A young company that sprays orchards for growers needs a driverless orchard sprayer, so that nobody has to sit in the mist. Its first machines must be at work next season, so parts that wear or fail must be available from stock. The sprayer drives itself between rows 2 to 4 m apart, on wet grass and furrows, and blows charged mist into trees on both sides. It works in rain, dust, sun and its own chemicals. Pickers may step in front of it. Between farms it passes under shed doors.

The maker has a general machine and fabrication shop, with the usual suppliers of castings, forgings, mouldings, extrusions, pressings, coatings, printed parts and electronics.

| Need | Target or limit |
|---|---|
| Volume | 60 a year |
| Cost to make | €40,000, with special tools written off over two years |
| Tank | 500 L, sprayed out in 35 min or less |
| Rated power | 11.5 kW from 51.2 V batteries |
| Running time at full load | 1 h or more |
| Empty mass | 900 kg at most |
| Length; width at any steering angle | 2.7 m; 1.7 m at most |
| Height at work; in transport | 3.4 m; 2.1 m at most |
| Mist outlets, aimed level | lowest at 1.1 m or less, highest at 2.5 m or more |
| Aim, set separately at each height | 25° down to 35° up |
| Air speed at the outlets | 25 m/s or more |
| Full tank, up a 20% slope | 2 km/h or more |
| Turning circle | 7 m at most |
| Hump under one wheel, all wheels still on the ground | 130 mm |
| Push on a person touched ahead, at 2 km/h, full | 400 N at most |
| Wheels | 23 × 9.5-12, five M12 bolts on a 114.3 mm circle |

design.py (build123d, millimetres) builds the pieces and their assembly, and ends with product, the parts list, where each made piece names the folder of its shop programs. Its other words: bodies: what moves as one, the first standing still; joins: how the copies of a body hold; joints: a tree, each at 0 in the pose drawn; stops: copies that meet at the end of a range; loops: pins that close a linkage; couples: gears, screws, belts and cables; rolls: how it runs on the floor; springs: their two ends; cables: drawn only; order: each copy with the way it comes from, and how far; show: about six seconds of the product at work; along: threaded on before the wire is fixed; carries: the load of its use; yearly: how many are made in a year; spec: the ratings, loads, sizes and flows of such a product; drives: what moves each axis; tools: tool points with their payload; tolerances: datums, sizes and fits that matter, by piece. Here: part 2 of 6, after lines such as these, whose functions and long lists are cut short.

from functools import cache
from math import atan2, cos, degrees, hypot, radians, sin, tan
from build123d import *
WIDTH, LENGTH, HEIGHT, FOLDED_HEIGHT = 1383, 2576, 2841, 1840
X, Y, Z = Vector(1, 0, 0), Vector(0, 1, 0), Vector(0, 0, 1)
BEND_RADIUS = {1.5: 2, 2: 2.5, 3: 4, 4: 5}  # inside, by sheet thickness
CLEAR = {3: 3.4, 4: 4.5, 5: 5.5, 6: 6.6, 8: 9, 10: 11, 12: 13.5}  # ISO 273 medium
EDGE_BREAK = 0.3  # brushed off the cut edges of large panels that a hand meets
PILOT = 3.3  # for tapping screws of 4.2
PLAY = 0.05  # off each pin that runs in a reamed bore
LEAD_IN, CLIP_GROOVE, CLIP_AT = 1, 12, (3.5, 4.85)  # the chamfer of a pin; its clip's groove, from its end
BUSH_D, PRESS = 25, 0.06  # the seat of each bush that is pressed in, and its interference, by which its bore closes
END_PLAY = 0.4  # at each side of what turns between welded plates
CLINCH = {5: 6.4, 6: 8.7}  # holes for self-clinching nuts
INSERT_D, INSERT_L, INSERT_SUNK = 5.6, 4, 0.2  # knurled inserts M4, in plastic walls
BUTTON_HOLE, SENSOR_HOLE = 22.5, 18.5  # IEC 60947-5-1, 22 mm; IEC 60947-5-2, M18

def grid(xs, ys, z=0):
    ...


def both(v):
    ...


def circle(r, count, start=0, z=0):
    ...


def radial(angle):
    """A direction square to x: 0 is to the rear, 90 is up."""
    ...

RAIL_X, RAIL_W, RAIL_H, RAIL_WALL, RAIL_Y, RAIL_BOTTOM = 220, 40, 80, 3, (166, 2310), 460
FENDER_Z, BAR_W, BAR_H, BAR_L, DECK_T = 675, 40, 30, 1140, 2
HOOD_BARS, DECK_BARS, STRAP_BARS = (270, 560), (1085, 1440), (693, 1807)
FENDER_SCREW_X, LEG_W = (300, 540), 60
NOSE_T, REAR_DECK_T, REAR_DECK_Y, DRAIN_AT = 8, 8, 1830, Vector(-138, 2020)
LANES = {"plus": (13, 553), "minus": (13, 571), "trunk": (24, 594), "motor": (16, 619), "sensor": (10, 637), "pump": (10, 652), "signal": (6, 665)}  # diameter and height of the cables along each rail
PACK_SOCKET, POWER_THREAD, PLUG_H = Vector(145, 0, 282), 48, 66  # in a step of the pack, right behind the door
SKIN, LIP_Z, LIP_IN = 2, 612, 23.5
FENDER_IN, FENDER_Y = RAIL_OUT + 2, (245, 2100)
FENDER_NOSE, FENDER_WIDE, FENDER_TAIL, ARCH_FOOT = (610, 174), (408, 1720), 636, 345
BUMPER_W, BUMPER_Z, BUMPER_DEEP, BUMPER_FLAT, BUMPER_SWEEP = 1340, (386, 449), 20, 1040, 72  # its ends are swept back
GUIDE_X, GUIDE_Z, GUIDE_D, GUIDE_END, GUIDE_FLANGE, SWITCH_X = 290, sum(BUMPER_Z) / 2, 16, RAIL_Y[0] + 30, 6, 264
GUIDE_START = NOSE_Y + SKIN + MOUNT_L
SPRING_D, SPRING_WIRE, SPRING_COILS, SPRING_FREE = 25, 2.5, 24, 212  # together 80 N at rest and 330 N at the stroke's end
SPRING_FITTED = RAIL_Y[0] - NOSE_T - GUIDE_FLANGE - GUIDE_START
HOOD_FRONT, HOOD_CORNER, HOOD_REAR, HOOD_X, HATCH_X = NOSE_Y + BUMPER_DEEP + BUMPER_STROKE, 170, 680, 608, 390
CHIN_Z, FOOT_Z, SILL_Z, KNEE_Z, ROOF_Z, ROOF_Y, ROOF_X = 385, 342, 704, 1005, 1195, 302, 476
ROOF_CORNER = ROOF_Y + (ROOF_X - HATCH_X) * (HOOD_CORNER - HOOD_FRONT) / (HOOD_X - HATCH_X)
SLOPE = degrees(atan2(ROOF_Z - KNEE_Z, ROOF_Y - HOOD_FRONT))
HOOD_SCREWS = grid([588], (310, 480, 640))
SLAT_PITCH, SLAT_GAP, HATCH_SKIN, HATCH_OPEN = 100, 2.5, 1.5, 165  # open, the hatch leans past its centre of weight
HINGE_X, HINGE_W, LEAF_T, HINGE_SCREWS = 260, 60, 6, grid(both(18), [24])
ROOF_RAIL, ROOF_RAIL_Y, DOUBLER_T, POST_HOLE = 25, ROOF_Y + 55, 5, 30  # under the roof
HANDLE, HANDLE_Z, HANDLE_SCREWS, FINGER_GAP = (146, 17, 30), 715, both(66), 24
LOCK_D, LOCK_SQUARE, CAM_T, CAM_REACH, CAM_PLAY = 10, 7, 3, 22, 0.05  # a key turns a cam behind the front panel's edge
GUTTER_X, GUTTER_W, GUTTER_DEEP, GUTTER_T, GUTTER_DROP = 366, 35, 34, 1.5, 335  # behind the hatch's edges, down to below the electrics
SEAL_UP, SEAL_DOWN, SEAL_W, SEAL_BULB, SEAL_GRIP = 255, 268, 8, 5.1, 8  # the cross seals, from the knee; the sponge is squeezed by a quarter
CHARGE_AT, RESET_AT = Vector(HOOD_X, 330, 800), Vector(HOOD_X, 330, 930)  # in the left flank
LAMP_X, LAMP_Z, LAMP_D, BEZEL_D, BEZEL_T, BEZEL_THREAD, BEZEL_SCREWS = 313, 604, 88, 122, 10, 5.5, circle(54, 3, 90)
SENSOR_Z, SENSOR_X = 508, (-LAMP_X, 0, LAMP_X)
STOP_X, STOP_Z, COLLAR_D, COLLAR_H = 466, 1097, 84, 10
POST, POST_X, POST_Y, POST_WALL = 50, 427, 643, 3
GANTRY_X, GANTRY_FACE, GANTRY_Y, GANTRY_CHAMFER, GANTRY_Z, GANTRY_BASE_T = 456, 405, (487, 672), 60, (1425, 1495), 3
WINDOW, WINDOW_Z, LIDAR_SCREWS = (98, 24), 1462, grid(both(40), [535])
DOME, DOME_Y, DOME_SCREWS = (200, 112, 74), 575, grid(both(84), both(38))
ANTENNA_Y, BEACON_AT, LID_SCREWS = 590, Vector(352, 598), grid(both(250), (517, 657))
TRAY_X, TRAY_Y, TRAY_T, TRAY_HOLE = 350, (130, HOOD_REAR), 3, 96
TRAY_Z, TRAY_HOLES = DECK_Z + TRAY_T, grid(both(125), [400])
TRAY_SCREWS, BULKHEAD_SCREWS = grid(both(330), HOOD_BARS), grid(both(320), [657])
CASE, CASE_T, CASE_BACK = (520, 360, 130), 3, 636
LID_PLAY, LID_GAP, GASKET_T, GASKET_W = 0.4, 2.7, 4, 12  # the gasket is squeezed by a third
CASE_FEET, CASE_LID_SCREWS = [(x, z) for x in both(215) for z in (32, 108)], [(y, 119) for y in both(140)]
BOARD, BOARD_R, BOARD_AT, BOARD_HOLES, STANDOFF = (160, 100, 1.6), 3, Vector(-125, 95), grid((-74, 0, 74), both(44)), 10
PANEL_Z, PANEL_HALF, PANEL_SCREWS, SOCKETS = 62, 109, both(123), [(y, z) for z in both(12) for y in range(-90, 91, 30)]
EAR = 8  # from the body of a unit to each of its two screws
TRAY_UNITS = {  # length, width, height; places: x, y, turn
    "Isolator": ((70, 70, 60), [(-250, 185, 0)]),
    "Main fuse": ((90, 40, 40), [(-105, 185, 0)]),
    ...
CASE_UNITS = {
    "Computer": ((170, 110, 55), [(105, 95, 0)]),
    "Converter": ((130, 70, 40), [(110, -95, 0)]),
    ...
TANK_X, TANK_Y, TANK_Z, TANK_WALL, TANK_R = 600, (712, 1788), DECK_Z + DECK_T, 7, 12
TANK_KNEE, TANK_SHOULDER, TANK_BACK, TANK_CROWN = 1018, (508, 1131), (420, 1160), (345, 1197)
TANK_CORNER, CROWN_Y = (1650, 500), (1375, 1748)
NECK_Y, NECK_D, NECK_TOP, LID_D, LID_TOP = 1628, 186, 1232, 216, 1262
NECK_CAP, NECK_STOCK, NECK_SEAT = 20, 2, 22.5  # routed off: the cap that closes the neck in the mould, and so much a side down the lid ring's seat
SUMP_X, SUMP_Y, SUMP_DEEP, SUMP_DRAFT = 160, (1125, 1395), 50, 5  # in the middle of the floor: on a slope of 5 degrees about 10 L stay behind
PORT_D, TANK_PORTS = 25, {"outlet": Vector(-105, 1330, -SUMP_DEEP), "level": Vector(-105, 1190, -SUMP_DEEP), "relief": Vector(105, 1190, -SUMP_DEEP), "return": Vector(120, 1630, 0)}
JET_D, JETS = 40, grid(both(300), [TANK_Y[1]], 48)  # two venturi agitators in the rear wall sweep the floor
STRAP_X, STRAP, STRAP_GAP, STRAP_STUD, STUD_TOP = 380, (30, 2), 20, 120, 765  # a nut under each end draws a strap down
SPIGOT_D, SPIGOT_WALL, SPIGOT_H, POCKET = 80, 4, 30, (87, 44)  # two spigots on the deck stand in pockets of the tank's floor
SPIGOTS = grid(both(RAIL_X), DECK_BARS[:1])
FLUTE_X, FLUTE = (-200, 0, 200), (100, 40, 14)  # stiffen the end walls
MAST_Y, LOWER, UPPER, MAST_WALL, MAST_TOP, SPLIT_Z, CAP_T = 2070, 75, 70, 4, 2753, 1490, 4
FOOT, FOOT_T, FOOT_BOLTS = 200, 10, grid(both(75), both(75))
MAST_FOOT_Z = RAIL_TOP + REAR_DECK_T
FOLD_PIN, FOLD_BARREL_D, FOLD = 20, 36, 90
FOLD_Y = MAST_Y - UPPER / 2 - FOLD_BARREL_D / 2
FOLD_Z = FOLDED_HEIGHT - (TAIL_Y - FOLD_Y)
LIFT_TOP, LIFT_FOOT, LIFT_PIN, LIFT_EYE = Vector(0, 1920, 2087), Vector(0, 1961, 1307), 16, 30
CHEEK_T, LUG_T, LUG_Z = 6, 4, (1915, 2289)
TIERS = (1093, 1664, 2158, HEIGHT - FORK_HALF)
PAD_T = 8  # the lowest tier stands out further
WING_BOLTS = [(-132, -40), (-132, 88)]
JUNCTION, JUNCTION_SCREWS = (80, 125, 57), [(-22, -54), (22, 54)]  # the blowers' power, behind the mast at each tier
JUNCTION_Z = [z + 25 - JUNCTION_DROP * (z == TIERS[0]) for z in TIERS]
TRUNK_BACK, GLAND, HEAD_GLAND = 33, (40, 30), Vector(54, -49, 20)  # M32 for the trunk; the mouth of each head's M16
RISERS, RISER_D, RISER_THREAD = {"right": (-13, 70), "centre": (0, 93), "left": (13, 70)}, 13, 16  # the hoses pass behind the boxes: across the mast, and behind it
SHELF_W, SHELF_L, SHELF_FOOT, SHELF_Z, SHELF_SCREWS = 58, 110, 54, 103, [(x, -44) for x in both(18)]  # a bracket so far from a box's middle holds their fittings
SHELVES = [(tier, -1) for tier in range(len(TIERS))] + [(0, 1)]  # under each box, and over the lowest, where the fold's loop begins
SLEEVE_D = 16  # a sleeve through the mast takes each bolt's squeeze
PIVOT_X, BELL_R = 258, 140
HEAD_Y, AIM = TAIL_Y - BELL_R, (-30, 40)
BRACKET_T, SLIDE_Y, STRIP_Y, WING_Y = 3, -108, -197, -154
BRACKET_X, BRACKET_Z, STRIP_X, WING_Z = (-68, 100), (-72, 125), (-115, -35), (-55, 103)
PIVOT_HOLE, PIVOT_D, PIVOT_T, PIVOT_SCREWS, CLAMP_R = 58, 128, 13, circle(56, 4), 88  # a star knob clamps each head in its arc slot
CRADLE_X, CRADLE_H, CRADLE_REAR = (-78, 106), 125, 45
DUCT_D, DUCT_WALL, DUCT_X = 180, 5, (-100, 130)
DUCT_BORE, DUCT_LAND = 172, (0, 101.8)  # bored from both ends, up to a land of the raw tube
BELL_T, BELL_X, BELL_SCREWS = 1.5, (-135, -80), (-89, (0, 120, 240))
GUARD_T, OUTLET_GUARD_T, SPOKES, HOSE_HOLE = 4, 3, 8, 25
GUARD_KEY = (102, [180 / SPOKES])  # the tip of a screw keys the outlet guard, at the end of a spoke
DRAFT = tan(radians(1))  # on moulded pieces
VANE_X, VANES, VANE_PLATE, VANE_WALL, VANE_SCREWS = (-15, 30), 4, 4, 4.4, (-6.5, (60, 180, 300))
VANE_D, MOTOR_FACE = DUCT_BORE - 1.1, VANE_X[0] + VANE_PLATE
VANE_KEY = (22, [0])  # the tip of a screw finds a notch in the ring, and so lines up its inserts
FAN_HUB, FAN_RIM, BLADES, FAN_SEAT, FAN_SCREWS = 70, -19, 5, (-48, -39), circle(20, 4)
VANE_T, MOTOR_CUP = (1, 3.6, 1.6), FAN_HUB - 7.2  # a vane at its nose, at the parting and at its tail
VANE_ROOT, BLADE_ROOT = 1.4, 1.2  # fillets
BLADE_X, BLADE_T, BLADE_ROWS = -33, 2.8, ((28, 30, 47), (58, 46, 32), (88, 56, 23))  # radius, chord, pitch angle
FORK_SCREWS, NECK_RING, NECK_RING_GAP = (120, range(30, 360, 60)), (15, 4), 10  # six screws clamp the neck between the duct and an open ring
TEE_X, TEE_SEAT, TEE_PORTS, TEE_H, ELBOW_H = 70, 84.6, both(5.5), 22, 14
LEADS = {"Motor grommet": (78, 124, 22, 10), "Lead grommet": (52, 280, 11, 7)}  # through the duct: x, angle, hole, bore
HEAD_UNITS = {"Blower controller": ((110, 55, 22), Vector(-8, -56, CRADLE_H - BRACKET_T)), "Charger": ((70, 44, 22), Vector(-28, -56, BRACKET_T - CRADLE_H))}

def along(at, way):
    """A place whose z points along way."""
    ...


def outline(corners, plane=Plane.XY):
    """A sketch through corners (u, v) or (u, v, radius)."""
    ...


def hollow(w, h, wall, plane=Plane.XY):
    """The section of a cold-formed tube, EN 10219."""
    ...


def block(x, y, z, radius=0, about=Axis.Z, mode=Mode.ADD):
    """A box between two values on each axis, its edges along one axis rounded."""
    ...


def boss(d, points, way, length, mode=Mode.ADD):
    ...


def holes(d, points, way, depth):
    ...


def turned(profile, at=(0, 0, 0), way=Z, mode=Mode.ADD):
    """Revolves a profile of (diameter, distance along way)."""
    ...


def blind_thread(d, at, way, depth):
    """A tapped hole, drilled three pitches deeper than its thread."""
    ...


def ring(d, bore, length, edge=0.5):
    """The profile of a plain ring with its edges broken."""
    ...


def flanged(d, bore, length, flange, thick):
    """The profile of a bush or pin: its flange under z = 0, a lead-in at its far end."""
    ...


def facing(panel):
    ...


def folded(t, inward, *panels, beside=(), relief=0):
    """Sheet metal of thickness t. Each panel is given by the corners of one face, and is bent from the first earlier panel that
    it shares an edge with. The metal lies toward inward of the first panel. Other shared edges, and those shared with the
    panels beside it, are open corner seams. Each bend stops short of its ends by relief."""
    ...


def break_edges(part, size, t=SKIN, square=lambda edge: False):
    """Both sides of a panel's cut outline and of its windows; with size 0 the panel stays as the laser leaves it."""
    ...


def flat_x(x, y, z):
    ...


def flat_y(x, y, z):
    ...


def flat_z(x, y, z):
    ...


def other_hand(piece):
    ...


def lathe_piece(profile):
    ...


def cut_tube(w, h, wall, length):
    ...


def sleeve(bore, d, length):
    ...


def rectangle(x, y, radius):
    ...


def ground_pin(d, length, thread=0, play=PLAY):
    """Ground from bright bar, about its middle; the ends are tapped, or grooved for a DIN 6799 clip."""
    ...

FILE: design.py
# Fenders: about the product's origin, as the hood is

ARCH = (Vector(WIDTH / 2, FENDER_WIDE[0]) - Vector(FENDER_NOSE)).normalized()  # the way that a fender's nose runs back
ARCH_TOP, ARCH_BOTTOM = Vector(WIDTH / 2, FENDER_WIDE[0], LIP_Z - 16), Vector(*FENDER_NOSE, ARCH_FOOT) + ARCH * 128
ARCH_LIGHT = (ARCH_TOP + ARCH_BOTTOM) / 2 - ARCH * 11 - Z * 6


def make_left_fender(broken=EDGE_BREAK):
    edge, tail = WIDTH / 2, (Vector(FENDER_TAIL, FENDER_Y[1]) - Vector(WIDTH / 2, FENDER_WIDE[1])).normalized()
    low = [Vector(*FENDER_NOSE, LIP_Z), Vector(edge, FENDER_WIDE[0], LIP_Z), Vector(edge, FENDER_WIDE[1], LIP_Z), Vector(FENDER_TAIL, FENDER_Y[1], LIP_Z)]
    front = Vector(edge - LIP_IN, FENDER_WIDE[0] + LIP_IN * tan(atan2(ARCH.X, ARCH.Y) / 2), FENDER_Z)
    rear = Vector(edge - LIP_IN, FENDER_WIDE[1] + LIP_IN * tan(atan2(tail.X, tail.Y) / 2), FENDER_Z)
    high = [front + ARCH * ((FENDER_Y[0] - front.Y) / ARCH.Y), front, rear, rear + tail * ((FENDER_Y[1] - rear.Y) / tail.Y)]
    with BuildPart() as part:
        folded(SKIN, -Z, [*high, (FENDER_IN, FENDER_Y[1], FENDER_Z), (FENDER_IN, FENDER_Y[0], FENDER_Z)],
               *[[high[k], high[k + 1], low[k + 1], low[k]] for k in range(3)],
               [low[0], low[1], ARCH_TOP, ARCH_BOTTOM, (*FENDER_NOSE, ARCH_FOOT)],
               flat_y((FENDER_IN, high[3].X - 8), FENDER_Y[1], (FENDER_Z, 440)), relief=SKIN)
        holes(CLEAR[8], grid(FENDER_SCREW_X, HOOD_BARS + STRAP_BARS, FENDER_Z) + grid([STRAP_X], STRAP_BARS, FENDER_Z), -Z, SKIN)
        holes(CLEAR[6], [p + Z * FENDER_Z for p in HOOD_SCREWS], -Z, SKIN)
        holes(8, [ARCH_LIGHT], Vector(-ARCH.Y, ARCH.X), SKIN)
        break_edges(part, broken)
    return part.part


def make_right_fender(broken=EDGE_BREAK):
    return other_hand(make_left_fender(broken))


# Bumper

def make_bumper(broken=EDGE_BREAK):
    """A channel, about the middle of its face. Its flanges are mitred where the ends sweep back, and welded there."""
    z, knee, tip = both(BUMPER_Z[1] - GUIDE_Z), Vector(BUMPER_FLAT / 2, 0), Vector(BUMPER_W / 2, BUMPER_SWEEP)
    sweep = atan2(BUMPER_SWEEP, tip.X - knee.X)
    knee_back, tip_back = knee + Vector(-tan(sweep / 2), 1) * BUMPER_DEEP, tip + Vector(-sin(sweep), cos(sweep)) * BUMPER_DEEP
    upright = lambda a, b: [a + Z * z[0], b + Z * z[0], b + Z * z[1], a + Z * z[1]]
    flanges = lambda *plan: [[p + Z * height for p in plan] for height in z]
    end = [upright(knee, tip), *flanges(knee, tip, tip_back, knee_back), upright(tip, tip_back)]
    with BuildPart() as part:
        folded(SKIN, Y, upright(across(knee), knee), *end, *[[across(p) for p in panel] for panel in end], *flanges(across(knee), knee, knee_back, across(knee_back)), relief=1)
        holes(6, grid(both(GUIDE_X), [0]), Y, SKIN)
        break_edges(part, broken)
    return part.part


GUIDE_BUSH = flanged(BUSH_D + PRESS, GUIDE_D + PRESS, GUIDE_END - RAIL_Y[0] + NOSE_T, 36, GUIDE_FLANGE)
GUIDE_L = GUIDE_END - GUIDE_START


def make_guide_rod():
    return ground_pin(GUIDE_D, GUIDE_L, 6, 2 * PLAY)


def make_guide_bush():
    return lathe_piece(GUIDE_BUSH)


def make_bumper_spring():
    return lathe_piece([(SPRING_D - 2 * SPRING_WIRE, 0), (SPRING_D, 0), (SPRING_D, SPRING_FITTED), (SPRING_D - 2 * SPRING_WIRE, SPRING_FITTED)])


def make_stop_disc():
    """Ends the bumper's way out, and is the target of its switch."""
    with BuildPart() as part:
        boss(66, [(0, 0, 0)], Z, CAP_T)
        holes(CLEAR[6], [(0, 0, 0)], Z, CAP_T)
    return part.part


# Hood: folded facets, TIG welded along their seams and ground

KNEE_IN, KNEE_OUT, KNEE_REAR = Vector(HATCH_X, HOOD_FRONT, KNEE_Z), Vector(HOOD_X, HOOD_CORNER, KNEE_Z), Vector(HOOD_X, HOOD_REAR, KNEE_Z)
TOP_IN, TOP_OUT, TOP_REAR = Vector(HATCH_X, ROOF_Y, ROOF_Z), Vector(ROOF_X, ROOF_CORNER, ROOF_Z), Vector(ROOF_X, HOOD_REAR, ROOF_Z)
CHIN_IN, CHIN_OUT = Vector(HATCH_X, HOOD_FRONT, CHIN_Z), Vector(HOOD_X, HOOD_CORNER, FOOT_Z)
ARCH_Y = FENDER_Y[0] - 5


def across(point):
    return Vector(-point.X, point.Y, point.Z)


FRONT = flat_y(both(HATCH_X), HOOD_FRONT, (CHIN_Z, SILL_Z))
CHIN = [CHIN_IN, CHIN_OUT, across(CHIN_OUT), across(CHIN_IN)]
CHEEK, BROW = [CHIN_IN, CHIN_OUT, KNEE_OUT, KNEE_IN], [KNEE_IN, KNEE_OUT, TOP_OUT, TOP_IN]
FLANK = [KNEE_OUT, KNEE_REAR, (HOOD_X, HOOD_REAR, FENDER_Z), (HOOD_X, ARCH_Y + 30, FENDER_Z), (HOOD_X, ARCH_Y + 30, FENDER_Z + 8), (HOOD_X, ARCH_Y, FENDER_Z + 8), (HOOD_X, ARCH_Y, FOOT_Z), CHIN_OUT]
SHOULDER = [KNEE_OUT, KNEE_REAR, TOP_REAR, TOP_OUT]
ROOF = [TOP_IN, TOP_OUT, TOP_REAR, across(TOP_REAR), across(TOP_OUT), across(TOP_IN)]
FACETS = [FRONT, CHIN, ROOF, CHEEK, BROW, FLANK, SHOULDER, *[[across(Vector(p)) for p in facet] for facet in (CHEEK, BROW, SHOULDER)]]
BROW_OUT = facing(BROW)
STOP_AT = Vector(STOP_X, KNEE_IN.Y - (BROW_OUT.X * (STOP_X - HATCH_X) + BROW_OUT.Z * (STOP_Z - KNEE_Z)) / BROW_OUT.Y, STOP_Z)
LAMPS = [along((x, HOOD_FRONT, LAMP_Z), -Y) for x in both(LAMP_X)]


def weld_root(edge):
    """The inner edge of a seam lies a sheet's thickness under two facets. It stays square, and meets its neighbour's."""
    depths = [abs((edge @ 0.5 - Vector(facet[0])).dot(facing([Vector(p) for p in facet]))) for facet in FACETS]
    return sum(abs(depth - SKIN) < 0.01 for depth in depths) > 1


def make_front_panel(broken=EDGE_BREAK):
    with BuildPart() as part:
        folded(SKIN, Y, FRONT, CHIN, beside=FACETS, relief=SKIN)
        holes(LAMP_D + 1, [lamp.position for lamp in LAMPS], Y, SKIN)
        holes(CLEAR[4], [(lamp * Pos(p)).position for lamp in LAMPS for p in BEZEL_SCREWS], Y, SKIN)
        holes(SENSOR_HOLE, [(x, HOOD_FRONT, SENSOR_Z) for x in SENSOR_X], Y, SKIN)
        holes(SPRING_D + 5, [(x, HOOD_FRONT, GUIDE_Z) for x in both(GUIDE_X)], Y, SKIN)
        break_edges(part, broken, square=weld_root)
    return part.part


def make_left_cheek(broken=EDGE_BREAK):
    with BuildPart() as part:
        folded(SKIN, Y, CHEEK, BROW, beside=FACETS, relief=SKIN)
        holes(BUTTON_HOLE, [STOP_AT], -BROW_OUT, SKIN)
        break_edges(part, broken, square=weld_root)
    return part.part


def make_right_cheek(broken=EDGE_BREAK):
    return other_hand(make_left_cheek(broken))


def plain_flank(broken=EDGE_BREAK):
    with BuildPart() as part:
        folded(SKIN, -X, FLANK, SHOULDER, flat_z((BAR_L / 2 + 2, HOOD_X), (ARCH_Y + 30, HOOD_REAR), FENDER_Z), beside=FACETS, relief=SKIN)
        holes(CLINCH[6], [p + Z * FENDER_Z for p in HOOD_SCREWS], Z, SKIN)
        break_edges(part, broken, square=weld_root)
    return part.part


def make_left_flank(broken=EDGE_BREAK):
    with BuildPart() as part:
        add(plain_flank(broken))
        holes(POWER_THREAD + 0.5, [CHARGE_AT], -X, SKIN)
        holes(BUTTON_HOLE, [RESET_AT], -X, SKIN)
    return part.part


def make_right_flank(broken=EDGE_BREAK):
    return other_hand(plain_flank(broken))


def make_roof(broken=EDGE_BREAK):
    with BuildPart() as part:
        folded(SKIN, -Z, ROOF, beside=FACETS)
        block(both(ROOF_X), (ROOF_Y - 1, ROOF_Y + 3), (ROOF_Z - SKIN, ROOF_Z), mode=Mode.SUBTRACT)
        for x in both(HINGE_X):
            block((x - HINGE_W / 2 - 1, x + HINGE_W / 2 + 1), (ROOF_Y, ROOF_Y + 9), (ROOF_Z - SKIN, ROOF_Z), mode=Mode.SUBTRACT)
            holes(CLEAR[5], [p + Vector(x, ROOF_Y, ROOF_Z) for p in HINGE_SCREWS], -Z, SKIN)
        holes(POST_HOLE, grid(both(POST_X), [POST_Y], ROOF_Z), -Z, SKIN)
        holes(CLEAR[6], [p + Z * ROOF_Z for p in BULKHEAD_SCREWS], -Z, SKIN)
        break_edges(part, broken, square=weld_root)
    return part.part


def make_roof_rail():
    """Stiffens the roof behind the hatch's hinges."""
    return cut_tube(ROOF_RAIL, ROOF_RAIL, SKIN, 2 * (ROOF_X - 20))


def make_post_doubler():
    """Spreads a push on the gantry into the roof; about the post."""
    with BuildPart() as part:
        extrude(outline(rectangle(both(ROOF_X - POST_X - 6), (-210, HOOD_REAR - POST_Y - 5), 10)), amount=DOUBLER_T, dir=-Z)
        holes(POST_HOLE + 12, [(0, 0, 0)], -Z, DOUBLER_T)
    return part.part


def make_hatch_stop():
    return cut_tube(ROOF_RAIL, ROOF_RAIL, SKIN, 60)


def make_bulkhead(broken=EDGE_BREAK):
    """Shuts the hood toward the tank, and props the roof."""
    y, top = HOOD_REAR - 2, ROOF_Z - SKIN
    half = [(TRAY_X, y, TRAY_Z), (TRAY_X, y, TRAY_Z + 8), (HOOD_X - 5, y, TRAY_Z + 8), (HOOD_X - 5, y, KNEE_Z - 2), (ROOF_X, y, top - 8), (TRAY_X, y, top - 8), (TRAY_X, y, top)]
    with BuildPart() as part:
        folded(SKIN, -Y, half + [(-x, y, z) for x, y, z in half[::-1]], *[flat_z(both(TRAY_X), (CASE_BACK + 6, y), z) for z in (TRAY_Z, top)])
        holes(CLEAR[6], [p + Z * TRAY_Z for p in BULKHEAD_SCREWS], Z, SKIN)
        holes(CLINCH[6], [p + Z * top for p in BULKHEAD_SCREWS], -Z, SKIN)
        break_edges(part, broken)
    return part.part


# Hatch: six slats spot welded on a folded skin, about the knee

ON_FRONT, ON_SLOPE = Rot(90, 0, 0), Rot(SLOPE, 0, 0)  # y runs up each face, z out of it
SLOPE_L = hypot(ROOF_Y - HOOD_FRONT, ROOF_Z - KNEE_Z)
HATCH_STUDS = [Vector(x + p.X, SLOPE_L - p.Y, -SKIN) for x in both(HINGE_X) for p in HINGE_SCREWS]
HANDLE_UP = HANDLE_Z - KNEE_Z + 2.5 * SLAT_PITCH


def make_slat(broken=EDGE_BREAK):
    with BuildPart() as part:
        extrude(outline(rectangle(both(HATCH_X - 2), both((SLAT_PITCH - SLAT_GAP) / 2), 1)), amount=SKIN, dir=-Z)
        break_edges(part, broken)
    return part.part


def make_top_slat(broken=EDGE_BREAK):
    with BuildPart() as part:
        add(make_slat(broken=0))
        for x in both(HINGE_X):
            block((x - HINGE_W / 2 - 1, x + HINGE_W / 2 + 1), (SLAT_PITCH / 2 - 7, SLAT_PITCH / 2), (-SKIN, 0), mode=Mode.SUBTRACT)
        break_edges(part, broken)
    return part.part


def make_bottom_slat(broken=EDGE_BREAK):
    with BuildPart() as part:
        add(make_slat(broken=0))
        holes(CLEAR[4], grid(HANDLE_SCREWS, [HANDLE_UP]), -Z, SKIN)
        holes(LOCK_D + 1, [Y * HANDLE_UP], -Z, SKIN)
        break_edges(part, broken)
    return part.part


def make_hatch_skin():
    half, knee = HATCH_X - 8, Vector(0, SKIN, -SKIN * tan(radians(45 - SLOPE / 2)))
    top = (ON_SLOPE * Pos(0, SLOPE_L - 9, -SKIN)).position
    with BuildPart() as part:
        folded(HATCH_SKIN, Y, flat_y(both(half), SKIN, (HANDLE_Z + 12 - KNEE_Z, knee.Z)), [knee - X * half, knee + X * half, top + X * half, top - X * half])
        holes(5, [(ON_SLOPE * Pos(p)).position for p in HATCH_STUDS], -Plane(ON_SLOPE).z_dir, HATCH_SKIN)
    return part.part


# Gutters: what passes the hatch's edges runs down them, outside the seals on their inner lips. Each lies in the frame of its face, from the knee.

CHEEK_SWEEP = atan2(HOOD_CORNER - HOOD_FRONT, HOOD_X - HATCH_X)
GUTTER_LIP = (GUTTER_X + GUTTER_W - HATCH_X) * tan(CHEEK_SWEEP) + SKIN / cos(CHEEK_SWEEP)  # so far behind the face, the outer lip meets the cheek
MITRE = tan(radians(45 - SLOPE / 2))


def gutter(length):
    leg = [(GUTTER_DEEP * MITRE, -GUTTER_DEEP), (length, -GUTTER_DEEP), (length, -GUTTER_LIP), (GUTTER_LIP * MITRE, -GUTTER_LIP)]
    with BuildPart() as part:
        folded(GUTTER_T, Z, flat_z(both(GUTTER_W / 2), (leg[0][0], length), -GUTTER_DEEP), *[[(x, y, z) for y, z in leg] for x in both(GUTTER_W / 2)])
    return part.part


def make_side_gutter():
    return gutter(GUTTER_DROP)


def make_slope_gutter():
    return gutter(SEAL_UP + BEND_RADIUS[GUTTER_T] + GUTTER_T)


def cross_gutter(half, lip, end):
    folded(GUTTER_T, Z, flat_z(both(half), (lip, end), -GUTTER_DEEP), flat_y(both(GUTTER_X), lip, (-GUTTER_DEEP, -GUTTER_LIP)))


def make_top_gutter():
    """Under the hinges, up to the roof rail."""
    end = (ROOF_RAIL_Y - ROOF_RAIL / 2 - HOOD_FRONT - GUTTER_DEEP * sin(radians(SLOPE))) / cos(radians(SLOPE))
    with BuildPart() as part:
        cross_gutter(GUTTER_X + GUTTER_W, SEAL_UP, end)
    return part.part


def make_hatch_sill():
    """Carries the lowest seal; its apron hangs behind the gap under the hatch."""
    with BuildPart() as part:
        cross_gutter(GUTTER_X, SEAL_DOWN, GUTTER_DROP)
        holes(12, [(0, KNEE_Z - HANDLE_Z, -GUTTER_DEEP)], Z, GUTTER_T)  # for the driver of the cam's screw
    return part.part


BEZEL = [(LAMP_D + 8, 0), (BEZEL_D, 0), (BEZEL_D, BEZEL_T - 2), (BEZEL_D - 4, BEZEL_T), (LAMP_D + 2, BEZEL_T), (LAMP_D, BEZEL_T - 1), (LAMP_D, 3), (LAMP_D + 8, 3)]
COLLAR = [(BUTTON_HOLE, 0), (COLLAR_D, 0), (COLLAR_D, COLLAR_H - 2), (COLLAR_D - 4, COLLAR_H), (62, COLLAR_H), (58, 3), (BUTTON_HOLE, 3)]


def make_lamp_bezel():
    with BuildPart() as part:
        turned(BEZEL)
        for p in BEZEL_SCREWS:
            blind_thread(4, p, Z, BEZEL_THREAD)
    return part.part


def make_stop_collar():
    return lathe_piece(COLLAR)


# Gantry: from the level of its top, in the hood's x and y

def gantry_plan(inset=0):
    slant = inset * tan(atan2(GANTRY_CHAMFER, GANTRY_X - GANTRY_FACE) / 2), inset * tan(atan2(GANTRY_X - GANTRY_FACE, GANTRY_CHAMFER) / 2)
    half = [(GANTRY_FACE - slant[0], GANTRY_Y[0] + inset), (GANTRY_X - inset, GANTRY_Y[0] + GANTRY_CHAMFER + slant[1]), (GANTRY_X - inset, GANTRY_Y[1] - inset)]
    return half + [(-x, y) for x, y in half[::-1]]


def make_gantry_post():
    return cut_tube(POST, POST, POST_WALL, GANTRY_Z[0] - ROOF_Z)


def make_gantry_base():
    with BuildPart() as part:
        extrude(outline(gantry_plan(SKIN + 0.1)), amount=GANTRY_BASE_T, dir=Z)
        block(both(388), (527, 647), (0, GANTRY_BASE_T), 12, mode=Mode.SUBTRACT)  # service opening
        holes(POST_HOLE, grid(both(POST_X), [POST_Y]), Z, GANTRY_BASE_T)
        holes(CLINCH[5], LID_SCREWS, Z, GANTRY_BASE_T)
    return part.part


def make_gantry_lid():
    with BuildPart() as part:
        extrude(outline(rectangle(both(394), (508, 666), 8)), amount=HATCH_SKIN, dir=-Z)
        holes(CLEAR[5], LID_SCREWS, -Z, HATCH_SKIN)
    return part.part


def make_gantry_bar(broken=EDGE_BREAK):
    plan, deep, window = gantry_plan(), GANTRY_Z[0] - GANTRY_Z[1], WINDOW_Z - GANTRY_Z[1]
    with BuildPart() as part:
        folded(SKIN, -Z, [(*p, 0) for p in plan], *[[(*a, 0), (*b, 0), (*b, deep), (*a, deep)] for a, b in zip(plan, plan[1:] + plan[:1])], relief=1)
        block(both(WINDOW[0] / 2 + 0.5), (GANTRY_Y[0], GANTRY_Y[0] + SKIN), [window + h for h in both(WINDOW[1] / 2 + 0.5)], 2, Axis.Y, Mode.SUBTRACT)
        holes(CLEAR[4], LIDAR_SCREWS + [p + Y * DOME_Y for p in DOME_SCREWS], -Z, SKIN)
        holes(CLEAR[12], [(0, ANTENNA_Y, 0), BEACON_AT], -Z, SKIN)
        break_edges(part, broken)
    return part.part


def make_antenna_housing():
    length, depth, height = DOME
    with BuildPart() as part:
        for wall, mode in ((0, Mode.ADD), (3, Mode.SUBTRACT)):
            form = Solid.extrude_taper(outline(rectangle(both(length / 2 - wall), both(depth / 2 - wall), 24 - wall)).face(), Z * (height - wall), 3)
            add(form.fillet(16 - wall, form.edges().group_by(Axis.Z)[-1]), mode=mode)
        boss(11, DOME_SCREWS, Z, height - 12)
        for p in DOME_SCREWS:
            block((p.X - 1.5, p.X + 1.5), (p.Y, p.Y / abs(p.Y) * (depth / 2 - 4.5)), (0, height - 20))
        holes(PILOT, DOME_SCREWS, Z, 16)
    return part.part


# Tank: about the middle of its front bottom edge

def tank_form():
    (sx, sz), (bx, bz), (cx, cz) = [(x, z - TANK_Z) for x, z in (TANK_SHOULDER, TANK_BACK, TANK_CROWN)]
    length, knee = TANK_Y[1] - TANK_Y[0], TANK_KNEE - TANK_Z
    half = [(TANK_X, 0), (TANK_X, knee), (sx, sz), (bx + 16, sz), (bx - 4, bz)]
    plan = [(TANK_X + 10, 0), (TANK_X + 10, TANK_CORNER[0] - TANK_Y[0] - 16), (TANK_CORNER[1] - 24, length)]
    with BuildPart() as part:
        extrude(outline(half + [(-x, z) for x, z in half[::-1]], Plane.XZ), amount=length, dir=Y)
        extrude(outline(plan + [(-x, y) for x, y in plan[::-1]]), amount=cz, dir=Z, mode=Mode.INTERSECT)
        block(both(cx), [y - TANK_Y[0] for y in CROWN_Y], (bz, cz))
        boss(NECK_D + 2 * NECK_STOCK, [(0, NECK_Y - TANK_Y[0], cz)], Z, NECK_TOP - TANK_CROWN[1] + NECK_CAP)
        for y, inward in ((0, 1), (length, -1)):
            for x in FLUTE_X:
                extrude(outline([(x - FLUTE[0] / 2, y), (x + FLUTE[0] / 2, y), (x + FLUTE[1] / 2, y + inward * FLUTE[2]), (x - FLUTE[1] / 2, y + inward * FLUTE[2])]), amount=bz, dir=Z, mode=Mode.SUBTRACT)
        for p in SPIGOTS:
            turned([(0, 0), (POCKET[0] + 1, 0), (POCKET[0] - 1, POCKET[1]), (0, POCKET[1])], p - Y * TANK_Y[0], Z, Mode.SUBTRACT)
        with BuildSketch(Plane((0, sum(SUMP_Y) / 2 - TANK_Y[0], 0), x_dir=X, z_dir=-Z)):
            RectangleRounded(2 * SUMP_X, SUMP_Y[1] - SUMP_Y[0], 40)
        extrude(amount=SUMP_DEEP, taper=SUMP_DRAFT)
        fillet(part.edges(), TANK_R)
    return part.part


def make_tank():
    with BuildPart() as part:
        add(form := tank_form())
        add(form.solid().offset_3d([], -TANK_WALL), mode=Mode.SUBTRACT)
        split(bisect_by=Plane.XY.offset(NECK_TOP - TANK_Z), keep=Keep.BOTTOM)
        turned([(NECK_D, 0), (NECK_D + 10, 0), (NECK_D + 10, NECK_SEAT), (NECK_D, NECK_SEAT)], (0, NECK_Y - TANK_Y[0], NECK_TOP - TANK_Z), -Z, Mode.SUBTRACT)
        holes(PORT_D, [p - Y * TANK_Y[0] for p in TANK_PORTS.values()], Z, TANK_WALL)
        holes(JET_D, [p - Y * TANK_Y[0] for p in JETS], -Y, TANK_WALL)
    return part.part


STRAP_END, STRAP_BEND = TANK_Z + STRAP_GAP, TANK_R + STRAP[1] / 2
STRAP_ROOM, STRAP_KNEE = TANK_Y[0] - STRAP_BARS[0] - 4 - STRAP[1], STUD_TOP + 15  # at each end of the tank, for its moulding tolerance and its growth in the sun


def strap_line(out):
    """Its corners, so far out from its inside. The legs lean out to their studs, so the nuts draw the thin band over the edges of a longer or a shorter tank."""
    length, top, low, knee = TANK_Y[1] - TANK_Y[0], TANK_BACK[1] - TANK_Z, STRAP_END - TANK_Z, STRAP_KNEE - TANK_Z
    lean = atan2(STRAP_ROOM, top - knee)
    half = [(-STRAP_ROOM - out, low), (-STRAP_ROOM - out, knee + out * tan(lean / 2), TANK_R + out), (-out * tan(radians(45) - lean / 2), top + out, TANK_R + out)]
    return half + [(length - y, *rest) for y, *rest in half[::-1]]


def make_tank_strap():
    """About the tank's front bottom edge."""
    with BuildPart() as part:
        extrude(outline(strap_line(STRAP[1]) + strap_line(0)[::-1], Plane.YZ), amount=STRAP[0] / 2, both=True)
    return part.part


# Electrics under the hood

def unit_screws(size, x, y, turn):
    return [(Pos(x, y) * Rot(0, 0, turn) * Pos(s, 0)).position for s in both(size[0] / 2 + EAR)]


def all_unit_screws(units):
    return [p for size, spots in units.values() for spot in spots for p in unit_screws(size, *spot)]


TRAY_NUTS = BULKHEAD_SCREWS + [Vector(x, CASE_BACK - z) for x, z in CASE_FEET]
CASE_SIDE_SCREWS = CASE_LID_SCREWS + [(v, PANEL_Z) for v in PANEL_SCREWS]
LID_HALF = CASE[0] / 2 + LID_PLAY + HATCH_SKIN


def make_electrics_tray():
    with BuildPart() as part:
        extrude(outline(rectangle(both(TRAY_X), TRAY_Y, 12)), amount=TRAY_T, dir=Z)
        holes(TRAY_HOLE, TRAY_HOLES, Z, TRAY_T)
        holes(CLEAR[8], TRAY_SCREWS, Z, TRAY_T)
        holes(CLINCH[6], TRAY_NUTS, Z, TRAY_T)
        holes(CLINCH[5], all_unit_screws(TRAY_UNITS), Z, TRAY_T)
    return part.part


def make_control_box():
    """About the middle of its back; z points to the lid. Its corners are welded shut."""
    x, y, z = both(CASE[0] / 2), both(CASE[1] / 2), (0, CASE[2])
    with BuildPart() as part:
        folded(CASE_T, Z, flat_z(x, y, 0), *[flat_y(x, side, z) for side in y], *[flat_x(side, y, z) for side in x], relief=1)
        holes(4.2, [p + BOARD_AT for p in BOARD_HOLES], Z, CASE_T)
        holes(CLINCH[5], all_unit_screws(CASE_UNITS), Z, CASE_T)
        holes(CLEAR[6], [(u, y[0], w) for u, w in CASE_FEET], Y, CASE_T)
        block(x, both(PANEL_HALF + 2), (PANEL_Z - 25, PANEL_Z + 25), 4, Axis.X, Mode.SUBTRACT)
        holes(CLINCH[5], [(x[0], v, w) for v, w in CASE_SIDE_SCREWS], X, CASE[0])
    return part.part


def make_control_lid():
    half, top, z = LID_HALF, CASE[1] / 2 + LID_PLAY + HATCH_SKIN, (CASE[2] + LID_GAP + HATCH_SKIN, CASE[2] - 20)
    y = (LID_PLAY - CASE[1] / 2, top)
    with BuildPart() as part:
        folded(HATCH_SKIN, -Z, flat_z(both(half), y, z[0]), flat_y(both(half), top, z), *[flat_x(x, y, z) for x in both(half)], relief=1)
        holes(CLEAR[5], [(-half, v, w) for v, w in CASE_LID_SCREWS], X, 2 * half)
    return part.part


def make_lid_gasket():
    """Closed-cell EPDM foam, as cut."""
    half = CASE[0] / 2 - LID_PLAY, CASE[1] / 2 - LID_PLAY
    with BuildPart() as part:
        for inset, mode in ((0, Mode.ADD), (GASKET_W, Mode.SUBTRACT)):
            extrude(outline(rectangle(both(half[0] - inset), both(half[1] - inset), 3)), amount=GASKET_T, dir=-Z, mode=mode)
    return part.part


def make_controller_board():
    with BuildPart() as part:
        extrude(outline(rectangle(both(BOARD[0] / 2), both(BOARD[1] / 2), BOARD_R)), amount=BOARD[2], dir=Z)
        holes(3.2, BOARD_HOLES, Z, BOARD[2])
    return part.part


# Mast: each tube about the middle of its lower end

def mast_tube(size, bottom, top, tiers):
    screws = [(-x, JUNCTION_Z[tier] + z) for tier in tiers for x, z in JUNCTION_SCREWS]
    screws += [(x, JUNCTION_Z[tier] + end * (SHELF_Z - z)) for tier, end in SHELVES if tier in tiers for x, z in SHELF_SCREWS]
    with BuildPart() as part:
        extrude(hollow(size, size, MAST_WALL), amount=top - bottom, dir=Z)
        holes(SLEEVE_D, [(-size / 2, HEAD_Y + y - MAST_Y, TIERS[tier] + z - bottom) for tier in tiers for y, z in WING_BOLTS], X, size)
        holes(5, [(x, size / 2, z - bottom) for x, z in screws], -Y, MAST_WALL)
    return part.part


def make_lower_mast():
    return mast_tube(LOWER, MAST_FOOT_Z + FOOT_T, SPLIT_Z - CAP_T, [0])


def make_upper_mast():
    return mast_tube(UPPER, SPLIT_Z, MAST_TOP - CAP_T, range(1, len(TIERS)))


def make_lower_sleeve():
    return sleeve(CLEAR[10], SLEEVE_D, LOWER)


def make_upper_sleeve():
    return sleeve(CLEAR[10], SLEEVE_D, UPPER)


def make_mast_foot():
    with BuildPart() as part:
        extrude(outline(rectangle(both(FOOT / 2), both(FOOT / 2), 12)), amount=FOOT_T, dir=Z)
        holes(CLEAR[12], FOOT_BOLTS, Z, FOOT_T)
        holes(20, [(0, 0, 0)], Z, FOOT_T)  # drain
    return part.part


def make_mast_gusset():
    with BuildPart() as part:
        extrude(outline([(0, 10), (10, 0), (54, 0), (54, 14), (12, 150), (0, 150)], Plane.XZ), amount=CHEEK_T / 2, both=True)
    return part.part


def make_mast_cap():
    with BuildPart() as part:
        extrude(outline(rectangle(both(UPPER / 2), both(UPPER / 2), 6)), amount=CAP_T, dir=Z)
    return part.part


def make_hinge_cheek():
    """About the fold's pin; carries the foot of the actuator too."""
    y, z = LIFT_FOOT.Y - FOLD_Y, LIFT_FOOT.Z - FOLD_Z
    with BuildPart() as part:
        extrude(outline([(-26, 26, 25), (26, 26, 25), (72, -50, 10), (72, z - 50, 8), (10, z - 50, 10), (y - 24, z - 22, 22), (y - 24, z + 16, 22), (-4, -90, 40), (-26, -30, 20)], Plane.YZ), amount=CHEEK_T, dir=X)
        holes(FOLD_PIN, [(0, 0, 0)], X, CHEEK_T)
        holes(LIFT_PIN, [(0, y, z)], X, CHEEK_T)
    return part.part


LUG_FACE = MAST_Y - UPPER / 2 - LIFT_TOP.Y  # from the actuator's upper pin to the mast
LUG_TIP, LUG_ROOT = Vector(0, -22, 16), Vector(0, LUG_FACE - 6, LUG_Z[1] - LIFT_TOP.Z)


def make_lug_cheek(broken=EDGE_BREAK):
    """About the actuator's upper pin."""
    low, lap = LUG_Z[0] - LIFT_TOP.Z, LUG_FACE + 13
    with BuildPart() as part:
        extrude(outline([(LUG_TIP.Y, LUG_TIP.Z), (LUG_ROOT.Y, LUG_ROOT.Z), (lap, LUG_ROOT.Z - 12, 4), (lap, low, 4), (LUG_FACE - 4, low, 4), (LUG_TIP.Y, -LUG_TIP.Z, 20)], Plane.YZ), amount=LUG_T, dir=X)
        holes(LIFT_PIN, [(0, 0, 0)], X, LUG_T)
        break_edges(part, broken, LUG_T)
    return part.part


def make_lug_face():
    with BuildPart() as part:
        block((0, (LUG_ROOT - LUG_TIP).length), both(UPPER / 2), (0, LUG_T))
    return part.part


def make_tier_pad():
    with BuildPart() as part:
        extrude(outline(rectangle((WING_Y - 4, -104), (WING_Z[0] - BRACKET_T, WING_Z[1] + BRACKET_T), 5), Plane.YZ), amount=PAD_T, dir=X)
        holes(CLEAR[10], [(0, y, z) for y, z in WING_BOLTS], X, PAD_T)
    return part.part

def make_hose_bracket():
    """Holds the fittings of the three hoses, and takes their pull. About the root of its shelf; z points away from the mast."""
    half = [(SHELF_W / 2, 0), (SHELF_W / 2, SHELF_L - 26), (13, SHELF_L)]
    with BuildPart() as part:
        folded(BRACKET_T, -Y, [(x, 0, z) for x, z in half] + [(-x, 0, z) for x, z in half[::-1]], flat_z(both(SHELF_W / 2), (-SHELF_FOOT, 0), 0))
        holes(LANES["trunk"][0] + 6, [Z * TRUNK_BACK], -Y, BRACKET_T)
        holes(RISER_THREAD, [(x, 0, z) for x, z in RISERS.values()], -Y, BRACKET_T)
        holes(CLEAR[5], [(*p, 0) for p in SHELF_SCREWS], Z, BRACKET_T)
    return part.part


FOLD_BARREL = ring(FOLD_BARREL_D, BUSH_D, UPPER, 0.8)
FOLD_BUSH = flanged(BUSH_D + 0.1, FOLD_PIN + 0.2, 22, 34, (LOWER - UPPER) / 2 - END_PLAY)
FOLD_PIN_L = LOWER + 2 * CHEEK_T - 0.2
LUG_PIN_L, FOOT_PIN_L = [grip + 2 * (CLIP_AT[1] + END_PLAY) for grip in (UPPER + 2 * LUG_T, LOWER + 2 * CHEEK_T)]
SPACER_L = (UPPER - LIFT_EYE) / 2 - END_PLAY
SPACER = ring(26, LIFT_PIN + 0.2, SPACER_L)


def make_fold_barrel():
    return lathe_piece(FOLD_BARREL)


def make_fold_bush():
    return lathe_piece(FOLD_BUSH)


def make_fold_pin():
    return ground_pin(FOLD_PIN, FOLD_PIN_L, 10)


def make_lug_pin():
    return ground_pin(LIFT_PIN, LUG_PIN_L)


def make_foot_pin():
    return ground_pin(LIFT_PIN, FOOT_PIN_L)


def make_eye_spacer():
    return lathe_piece(SPACER)


# Brackets and heads: about the pivot on the blower's axis

def on_plate(x, z, y=SLIDE_Y):
    return Vector(x, y, z)


WING_ROOT, WING_BACK = UPPER / 2 - PIVOT_X, -102


def make_left_wing():
    """From the mast's side to the pierced strip in front of the head."""
    t, (inner, outer), (low, high) = BRACKET_T, STRIP_X, WING_Z
    strip = [(inner, low), (inner + 9, low), (inner + 9, BRACKET_Z[0] + t), (outer, BRACKET_Z[0] + t), (outer, BRACKET_Z[1] - t), (inner + 9, BRACKET_Z[1] - t), (inner + 9, high), (inner, high)]
    with BuildPart() as part:
        folded(t, Y, flat_y((WING_ROOT, inner), WING_Y, WING_Z), flat_x(WING_ROOT, (WING_Y, WING_BACK), WING_Z), flat_x(inner, (STRIP_Y, WING_Y), WING_Z), [(x, STRIP_Y, z) for x, z in strip])
        holes(76, [(87 - PIVOT_X, WING_Y, 25)], Y, t)
        holes(30, [on_plate(x, z, STRIP_Y) for x, z in ((-78, 93), (-78, 47), (-62, 0), (-78, -43))], Y, t)
        holes(CLEAR[10], [(WING_ROOT, y, z) for y, z in WING_BOLTS], X, t)
    return part.part


def make_wing_rib():
    """One above and one under each wing make it a channel, which bears a branch's push on the fork; it keeps clear of the bell mouth's swing."""
    root, front, back, neck = WING_ROOT, STRIP_Y + BRACKET_T, SLIDE_Y - BRACKET_T, WING_Y + 9
    with BuildPart() as part:
        extrude(outline([(root, WING_BACK), (root, WING_Y - 2), (root + 8, WING_Y - 2), (root + 22, WING_Y - 22, 10), (STRIP_X[0], front), (STRIP_X[1] - 4, front), (STRIP_X[1] - 4, back),
                         (BRACKET_X[0], back), (BRACKET_X[0] - 17, neck, 10), (root + 66, neck, 10), (root + 14, WING_BACK, 6)]), amount=BRACKET_T, dir=Z)
        block((root + 12, root + 36), (-142, -132), (0, BRACKET_T), 4, mode=Mode.SUBTRACT)
    return part.part


def make_right_wing():
    return other_hand(make_left_wing())


def arc_slot(start, end, width):
    """Through the aim bracket, about the head's pivot."""
    ends = [Rot(0, -angle, 0) * Pos(CLAMP_R, SLIDE_Y, 0) for angle in (start, end)]
    section = outline([(-width / 2, -BRACKET_T), (width / 2, -BRACKET_T), (width / 2, 0), (-width / 2, 0)], Plane(ends[0]))
    revolve(section, Axis((0, 0, 0), -Y), end - start, mode=Mode.SUBTRACT)
    holes(width, [place.position for place in ends], -Y, BRACKET_T)


def make_left_aim_bracket():
    t, (inner, outer) = BRACKET_T, BRACKET_X
    flange = [(inner, SLIDE_Y), (outer, SLIDE_Y), (outer, SLIDE_Y - 28), (20, STRIP_Y + 6), (STRIP_X[1], STRIP_Y), (STRIP_X[0], STRIP_Y), (STRIP_X[0], WING_Y), (inner, SLIDE_Y - 28)]
    with BuildPart() as part:
        folded(t, -Y, flat_y(BRACKET_X, SLIDE_Y, BRACKET_Z), *[[(x, y, z) for x, y in flange] for z in BRACKET_Z])
        holes(PIVOT_HOLE, [on_plate(0, 0)], -Y, t)
        holes(CLEAR[6], [on_plate(p.X, p.Y) for p in PIVOT_SCREWS], -Y, t)
        arc_slot(AIM[0] + 0.2, AIM[1] - 0.2, 8.6)
        arc_slot(AIM[1] + 14, AIM[1] + 28, 14)
        holes(32, [(50, -143, BRACKET_Z[0]), (-20, -143, BRACKET_Z[0])], Z, BRACKET_Z[1] - BRACKET_Z[0])
    return part.part


def make_right_aim_bracket():
    return other_hand(make_left_aim_bracket())


def head_unit_screws(name):
    size, at = HEAD_UNITS[name]
    return [at + X * s for s in both(size[0] / 2 - 10)]


def make_cradle():
    t, z = BRACKET_T, both(CRADLE_H)
    with BuildPart() as part:
        folded(t, Y, flat_y(CRADLE_X, SLIDE_Y, z), *[flat_z(CRADLE_X, (SLIDE_Y, CRADLE_REAR), height) for height in z])
        holes(PIVOT_D + 0.8, [on_plate(0, 0)], Y, t)
        holes(10.5, [on_plate(CLAMP_R, 0)], Y, t)
        holes(40, [on_plate(x, height) for x in (-40, 48) for height in both(88)], Y, t)
        for x in ((-58, -8), (36, 90)):
            block(x, (-12, 26), z, 12, mode=Mode.SUBTRACT)
        for name, way in zip(HEAD_UNITS, (Z, -Z)):
            holes(CLEAR[4], head_unit_screws(name), way, t)
    return part.part


def make_cradle_wall():
    half = [(SLIDE_Y + 1, CRADLE_H, 6), (CRADLE_REAR, CRADLE_H, 10), (106, 50, 30)]
    with BuildPart() as part:
        extrude(outline(half + [(y, -z, r) for y, z, r in half[::-1]], Plane.YZ), amount=BRACKET_T, dir=X)
        holes(DUCT_D + 0.4, [(0, 0, 0)], X, BRACKET_T)
        holes(22, [(0, -84, z) for z in both(100)], X, BRACKET_T)
    return part.part


def round_duct(screws, r):
    """Points and outward ways of a row of radial screws."""
    x, angles = screws
    return [(X * x + radial(a) * r, radial(a)) for a in angles]


def make_duct():
    with BuildPart() as part:
        boss(DUCT_D, [X * DUCT_X[0]], X, DUCT_X[1] - DUCT_X[0])
        holes(DUCT_D - 2 * DUCT_WALL, [X * DUCT_X[0]], X, DUCT_X[1] - DUCT_X[0])
        for end, land, way in zip(DUCT_X, DUCT_LAND, (X, -X)):
            turned([(0, 0), (DUCT_BORE + 1, 0), (DUCT_BORE, 0.5), (DUCT_BORE, abs(land - end)), (0, abs(land - end))], X * end, way, Mode.SUBTRACT)
        leads = [(hole, (x, [angle])) for x, angle, hole, bore in LEADS.values()]
        for d, screws in ((4, BELL_SCREWS), (CLEAR[4], VANE_SCREWS), (4, VANE_KEY), (CLEAR[5], FORK_SCREWS), (4, GUARD_KEY), (12, (TEE_X, [270])), *leads):
            for at, way in round_duct(screws, DUCT_D / 2):
                holes(d, [at], -way, 2 * DUCT_WALL)
    return part.part


BELL_BORE, BELL_FLARE = DUCT_D + 0.8, 32


def make_bell_mouth():
    """Its axis along z, from the neck's end to the rim."""
    r, t, high = BELL_BORE / 2, BELL_T, BELL_X[1] - BELL_X[0]
    with BuildPart() as part:
        revolve(outline([(r, 0), (r + t, 0, EDGE_BREAK), (r + t, high - t, BELL_FLARE - t), (BELL_R, high - t, EDGE_BREAK), (BELL_R, high, EDGE_BREAK), (r, high, BELL_FLARE)], Plane.XZ), Axis.Z)
        for p in circle(1, 3):
            holes(CLEAR[4], [p * (r + t) + Z * (BELL_X[1] - BELL_SCREWS[0])], -p, 3 * t)
    return part.part


def grille(d, t, slot, radii, spoke):
    """Ring slots, given by their outer radii, between spokes."""
    with BuildPart() as part:
        with BuildSketch():
            Circle(d / 2)
            with BuildSketch(mode=Mode.SUBTRACT):
                for r in radii:
                    Circle(r)
                    Circle(r - slot, mode=Mode.SUBTRACT)
                for k in range(SPOKES // 2):
                    Rectangle(d, spoke, rotation=360 * (k + 0.5) / SPOKES, mode=Mode.SUBTRACT)
        extrude(amount=t)
    return part.part


def make_guard():
    """Slots of 8, which ISO 13857 allows 20 from a hazard; the blades are 55 behind it."""
    return grille(BELL_BORE - 0.4, GUARD_T, 8, range(84, 18, -11), 4)


def make_outlet_guard():
    """Slots of 11, which ISO 13857 allows 100 from a hazard; the blades are 120 before it. The fork's neck holds it against the duct's land."""
    with BuildPart() as part:
        add(grille(DUCT_BORE - 0.3, OUTLET_GUARD_T, 11, range(81, 32, -14), 3))
        holes(HOSE_HOLE, [(0, 0, 0)], Z, OUTLET_GUARD_T)
        with PolarLocations(DUCT_D / 2, 1, GUARD_KEY[1][0]):
            Box(12.6, 4.4, 2 * OUTLET_GUARD_T, mode=Mode.SUBTRACT)
    return part.part


PIVOT_RING = [(81, 0), (PIVOT_D - 1.6, 0), (PIVOT_D, 0.8), (PIVOT_D, BRACKET_T + 0.5), (142, BRACKET_T + 0.5), (142, PIVOT_T - 2), (138, PIVOT_T), (94, PIVOT_T), (80, PIVOT_T - 7), (80, 0.5)]


def make_pivot_ring():
    with BuildPart() as part:
        turned(PIVOT_RING)
        holes(6, PIVOT_SCREWS, Z, PIVOT_T)
    return part.part


def vane_ring_moulding():
    """Holds the motor in the duct, and takes the swirl out of the air; its step stops on the duct's land. The mould parts at the motor's face."""
    (front, rear), mid, step, tail = VANE_X, MOTOR_FACE, DUCT_LAND[0], DUCT_D - 2 * DUCT_WALL - 2
    taper = lambda d, out: [(d - 2 * out * DRAFT * (mid - front), front), (d, mid), (d - 2 * out * DRAFT * (rear - mid), rear)]
    notch = [(VANE_KEY[0] - 4, 2.1), (VANE_KEY[0] + 2, 2.25), (rear, 7)]
    with BuildPart() as passage:
        for (hub, x), (bore, _), thick in zip(taper(FAN_HUB, 1), taper(VANE_D - 2 * VANE_WALL, -1), VANE_T):
            with BuildSketch(Plane.YZ.offset(x)) as quarter:
                Circle(bore / 2)
                Circle(hub / 2, mode=Mode.SUBTRACT)
                with Locations((thick / 2, thick / 2)):
                    Rectangle(bore, bore, align=Align.MIN, mode=Mode.INTERSECT)
                fillet(quarter.vertices(), VANE_ROOT)
        loft(ruled=True)
    with BuildPart() as part:
        turned([(20.4, front), *taper(VANE_D, 1)[:2], (VANE_D - 2 * DRAFT * (step - mid), step), (tail, step), (tail - 2 * DRAFT * (rear - step), rear),
                taper(MOTOR_CUP, -1)[-1], (MOTOR_CUP, mid, VANE_ROOT), (20.4, mid)], way=X)
        add([passage.part.rotate(Axis.X, 15 + 360 * k / VANES) for k in range(VANES)], mode=Mode.SUBTRACT)
        holes(CLEAR[4], [(front, p.X, p.Y) for p in FAN_SCREWS], X, VANE_PLATE)
        extrude(outline(notch + [(x, -z) for x, z in notch[::-1]], Plane.XZ.offset(-VANE_D / 2)), amount=2 * VANE_WALL, dir=-Y, mode=Mode.SUBTRACT)
    return part.part


def make_vane_ring():
    with BuildPart() as part:
        add(vane_ring_moulding())
        for at, way in round_duct(VANE_SCREWS, VANE_D / 2):
            holes(INSERT_D, [at], -way, 2 * VANE_WALL)
    return part.part


def blade_lofts(section):
    """One solid for each blade, through section(leading edge, trailing edge) at each radius."""
    edges = [[Vector(BLADE_X, 0, r) + Vector(sin(radians(pitch)), cos(radians(pitch))) * s * chord / 2 for s in both(1)] for r, chord, pitch in BLADE_ROWS]
    one = Solid.make_loft([Wire.make_polygon(section(*pair)) for pair in edges], ruled=True)
    return [one.rotate(Axis.X, 360 * k / BLADES) for k in range(BLADES)]


def blade_section(lead, trail):
    chord = (trail - lead).normalized()
    side = chord.cross(Z) * BLADE_T / 2
    return [lead, lead + chord * 2.5 + side, trail - chord * 8 + side, trail + side * 0.6, trail, trail - chord * 8 - side, lead + chord * 2.5 - side]


def behind_blade(lead, trail):
    """What the mould's rear half takes up behind a blade."""
    back = lambda p, s: Vector(FAN_RIM + 2, p.Y + s * (FAN_RIM + 2 - p.X) * 3 * DRAFT, p.Z)
    return [lead, trail, back(trail, 1), back(lead, -1)]


@cache
def make_impeller():
    """A flat in its bore takes the motor's torque. Behind each blade the hub is drafted the other way."""
    (nut, seat), long = FAN_SEAT, FAN_RIM - FAN_SEAT[0]
    flare, inside = 2 * DRAFT * long, FAN_HUB - 8
    with BuildPart() as blades:
        add(blade_lofts(blade_section))
        turned([(inside + 3, nut), (DUCT_BORE - 3 + flare / 2, nut), (DUCT_BORE - 3 - flare / 2, FAN_RIM), (inside + 3, FAN_RIM)], way=X, mode=Mode.INTERSECT)
    with BuildPart() as relief:
        add(blade_lofts(behind_blade))
        turned([(0, nut), (FAN_HUB - flare - 0.2, nut), (FAN_HUB - 2 * flare - 0.2, FAN_RIM + 3), (0, FAN_RIM + 3)], way=X, mode=Mode.SUBTRACT)
    with BuildPart() as part:
        turned([(8.1, nut), (FAN_HUB - flare, nut, 3), (FAN_HUB, FAN_RIM), (inside + flare, FAN_RIM), (inside, nut + 3.2, 1.5), (16, nut + 3.2, 1.5), (15.5, seat), (8.1, seat)], way=X)
        block((nut, seat), both(3.5), (3.15, 5))
        add(relief.part, mode=Mode.SUBTRACT)
        add(blades.part)
        on_hub = part.edges().filter_by(lambda e: inside < 2 * hypot((e @ 0.5).Y, (e @ 0.5).Z) < FAN_HUB and e.length > 2 * BLADE_T)
        fillet(on_hub.filter_by(lambda e: 0.4 < abs((e % 0.5).X) < 0.9), BLADE_ROOT)  # the blades' roots run aslant over the hub
    return part.part
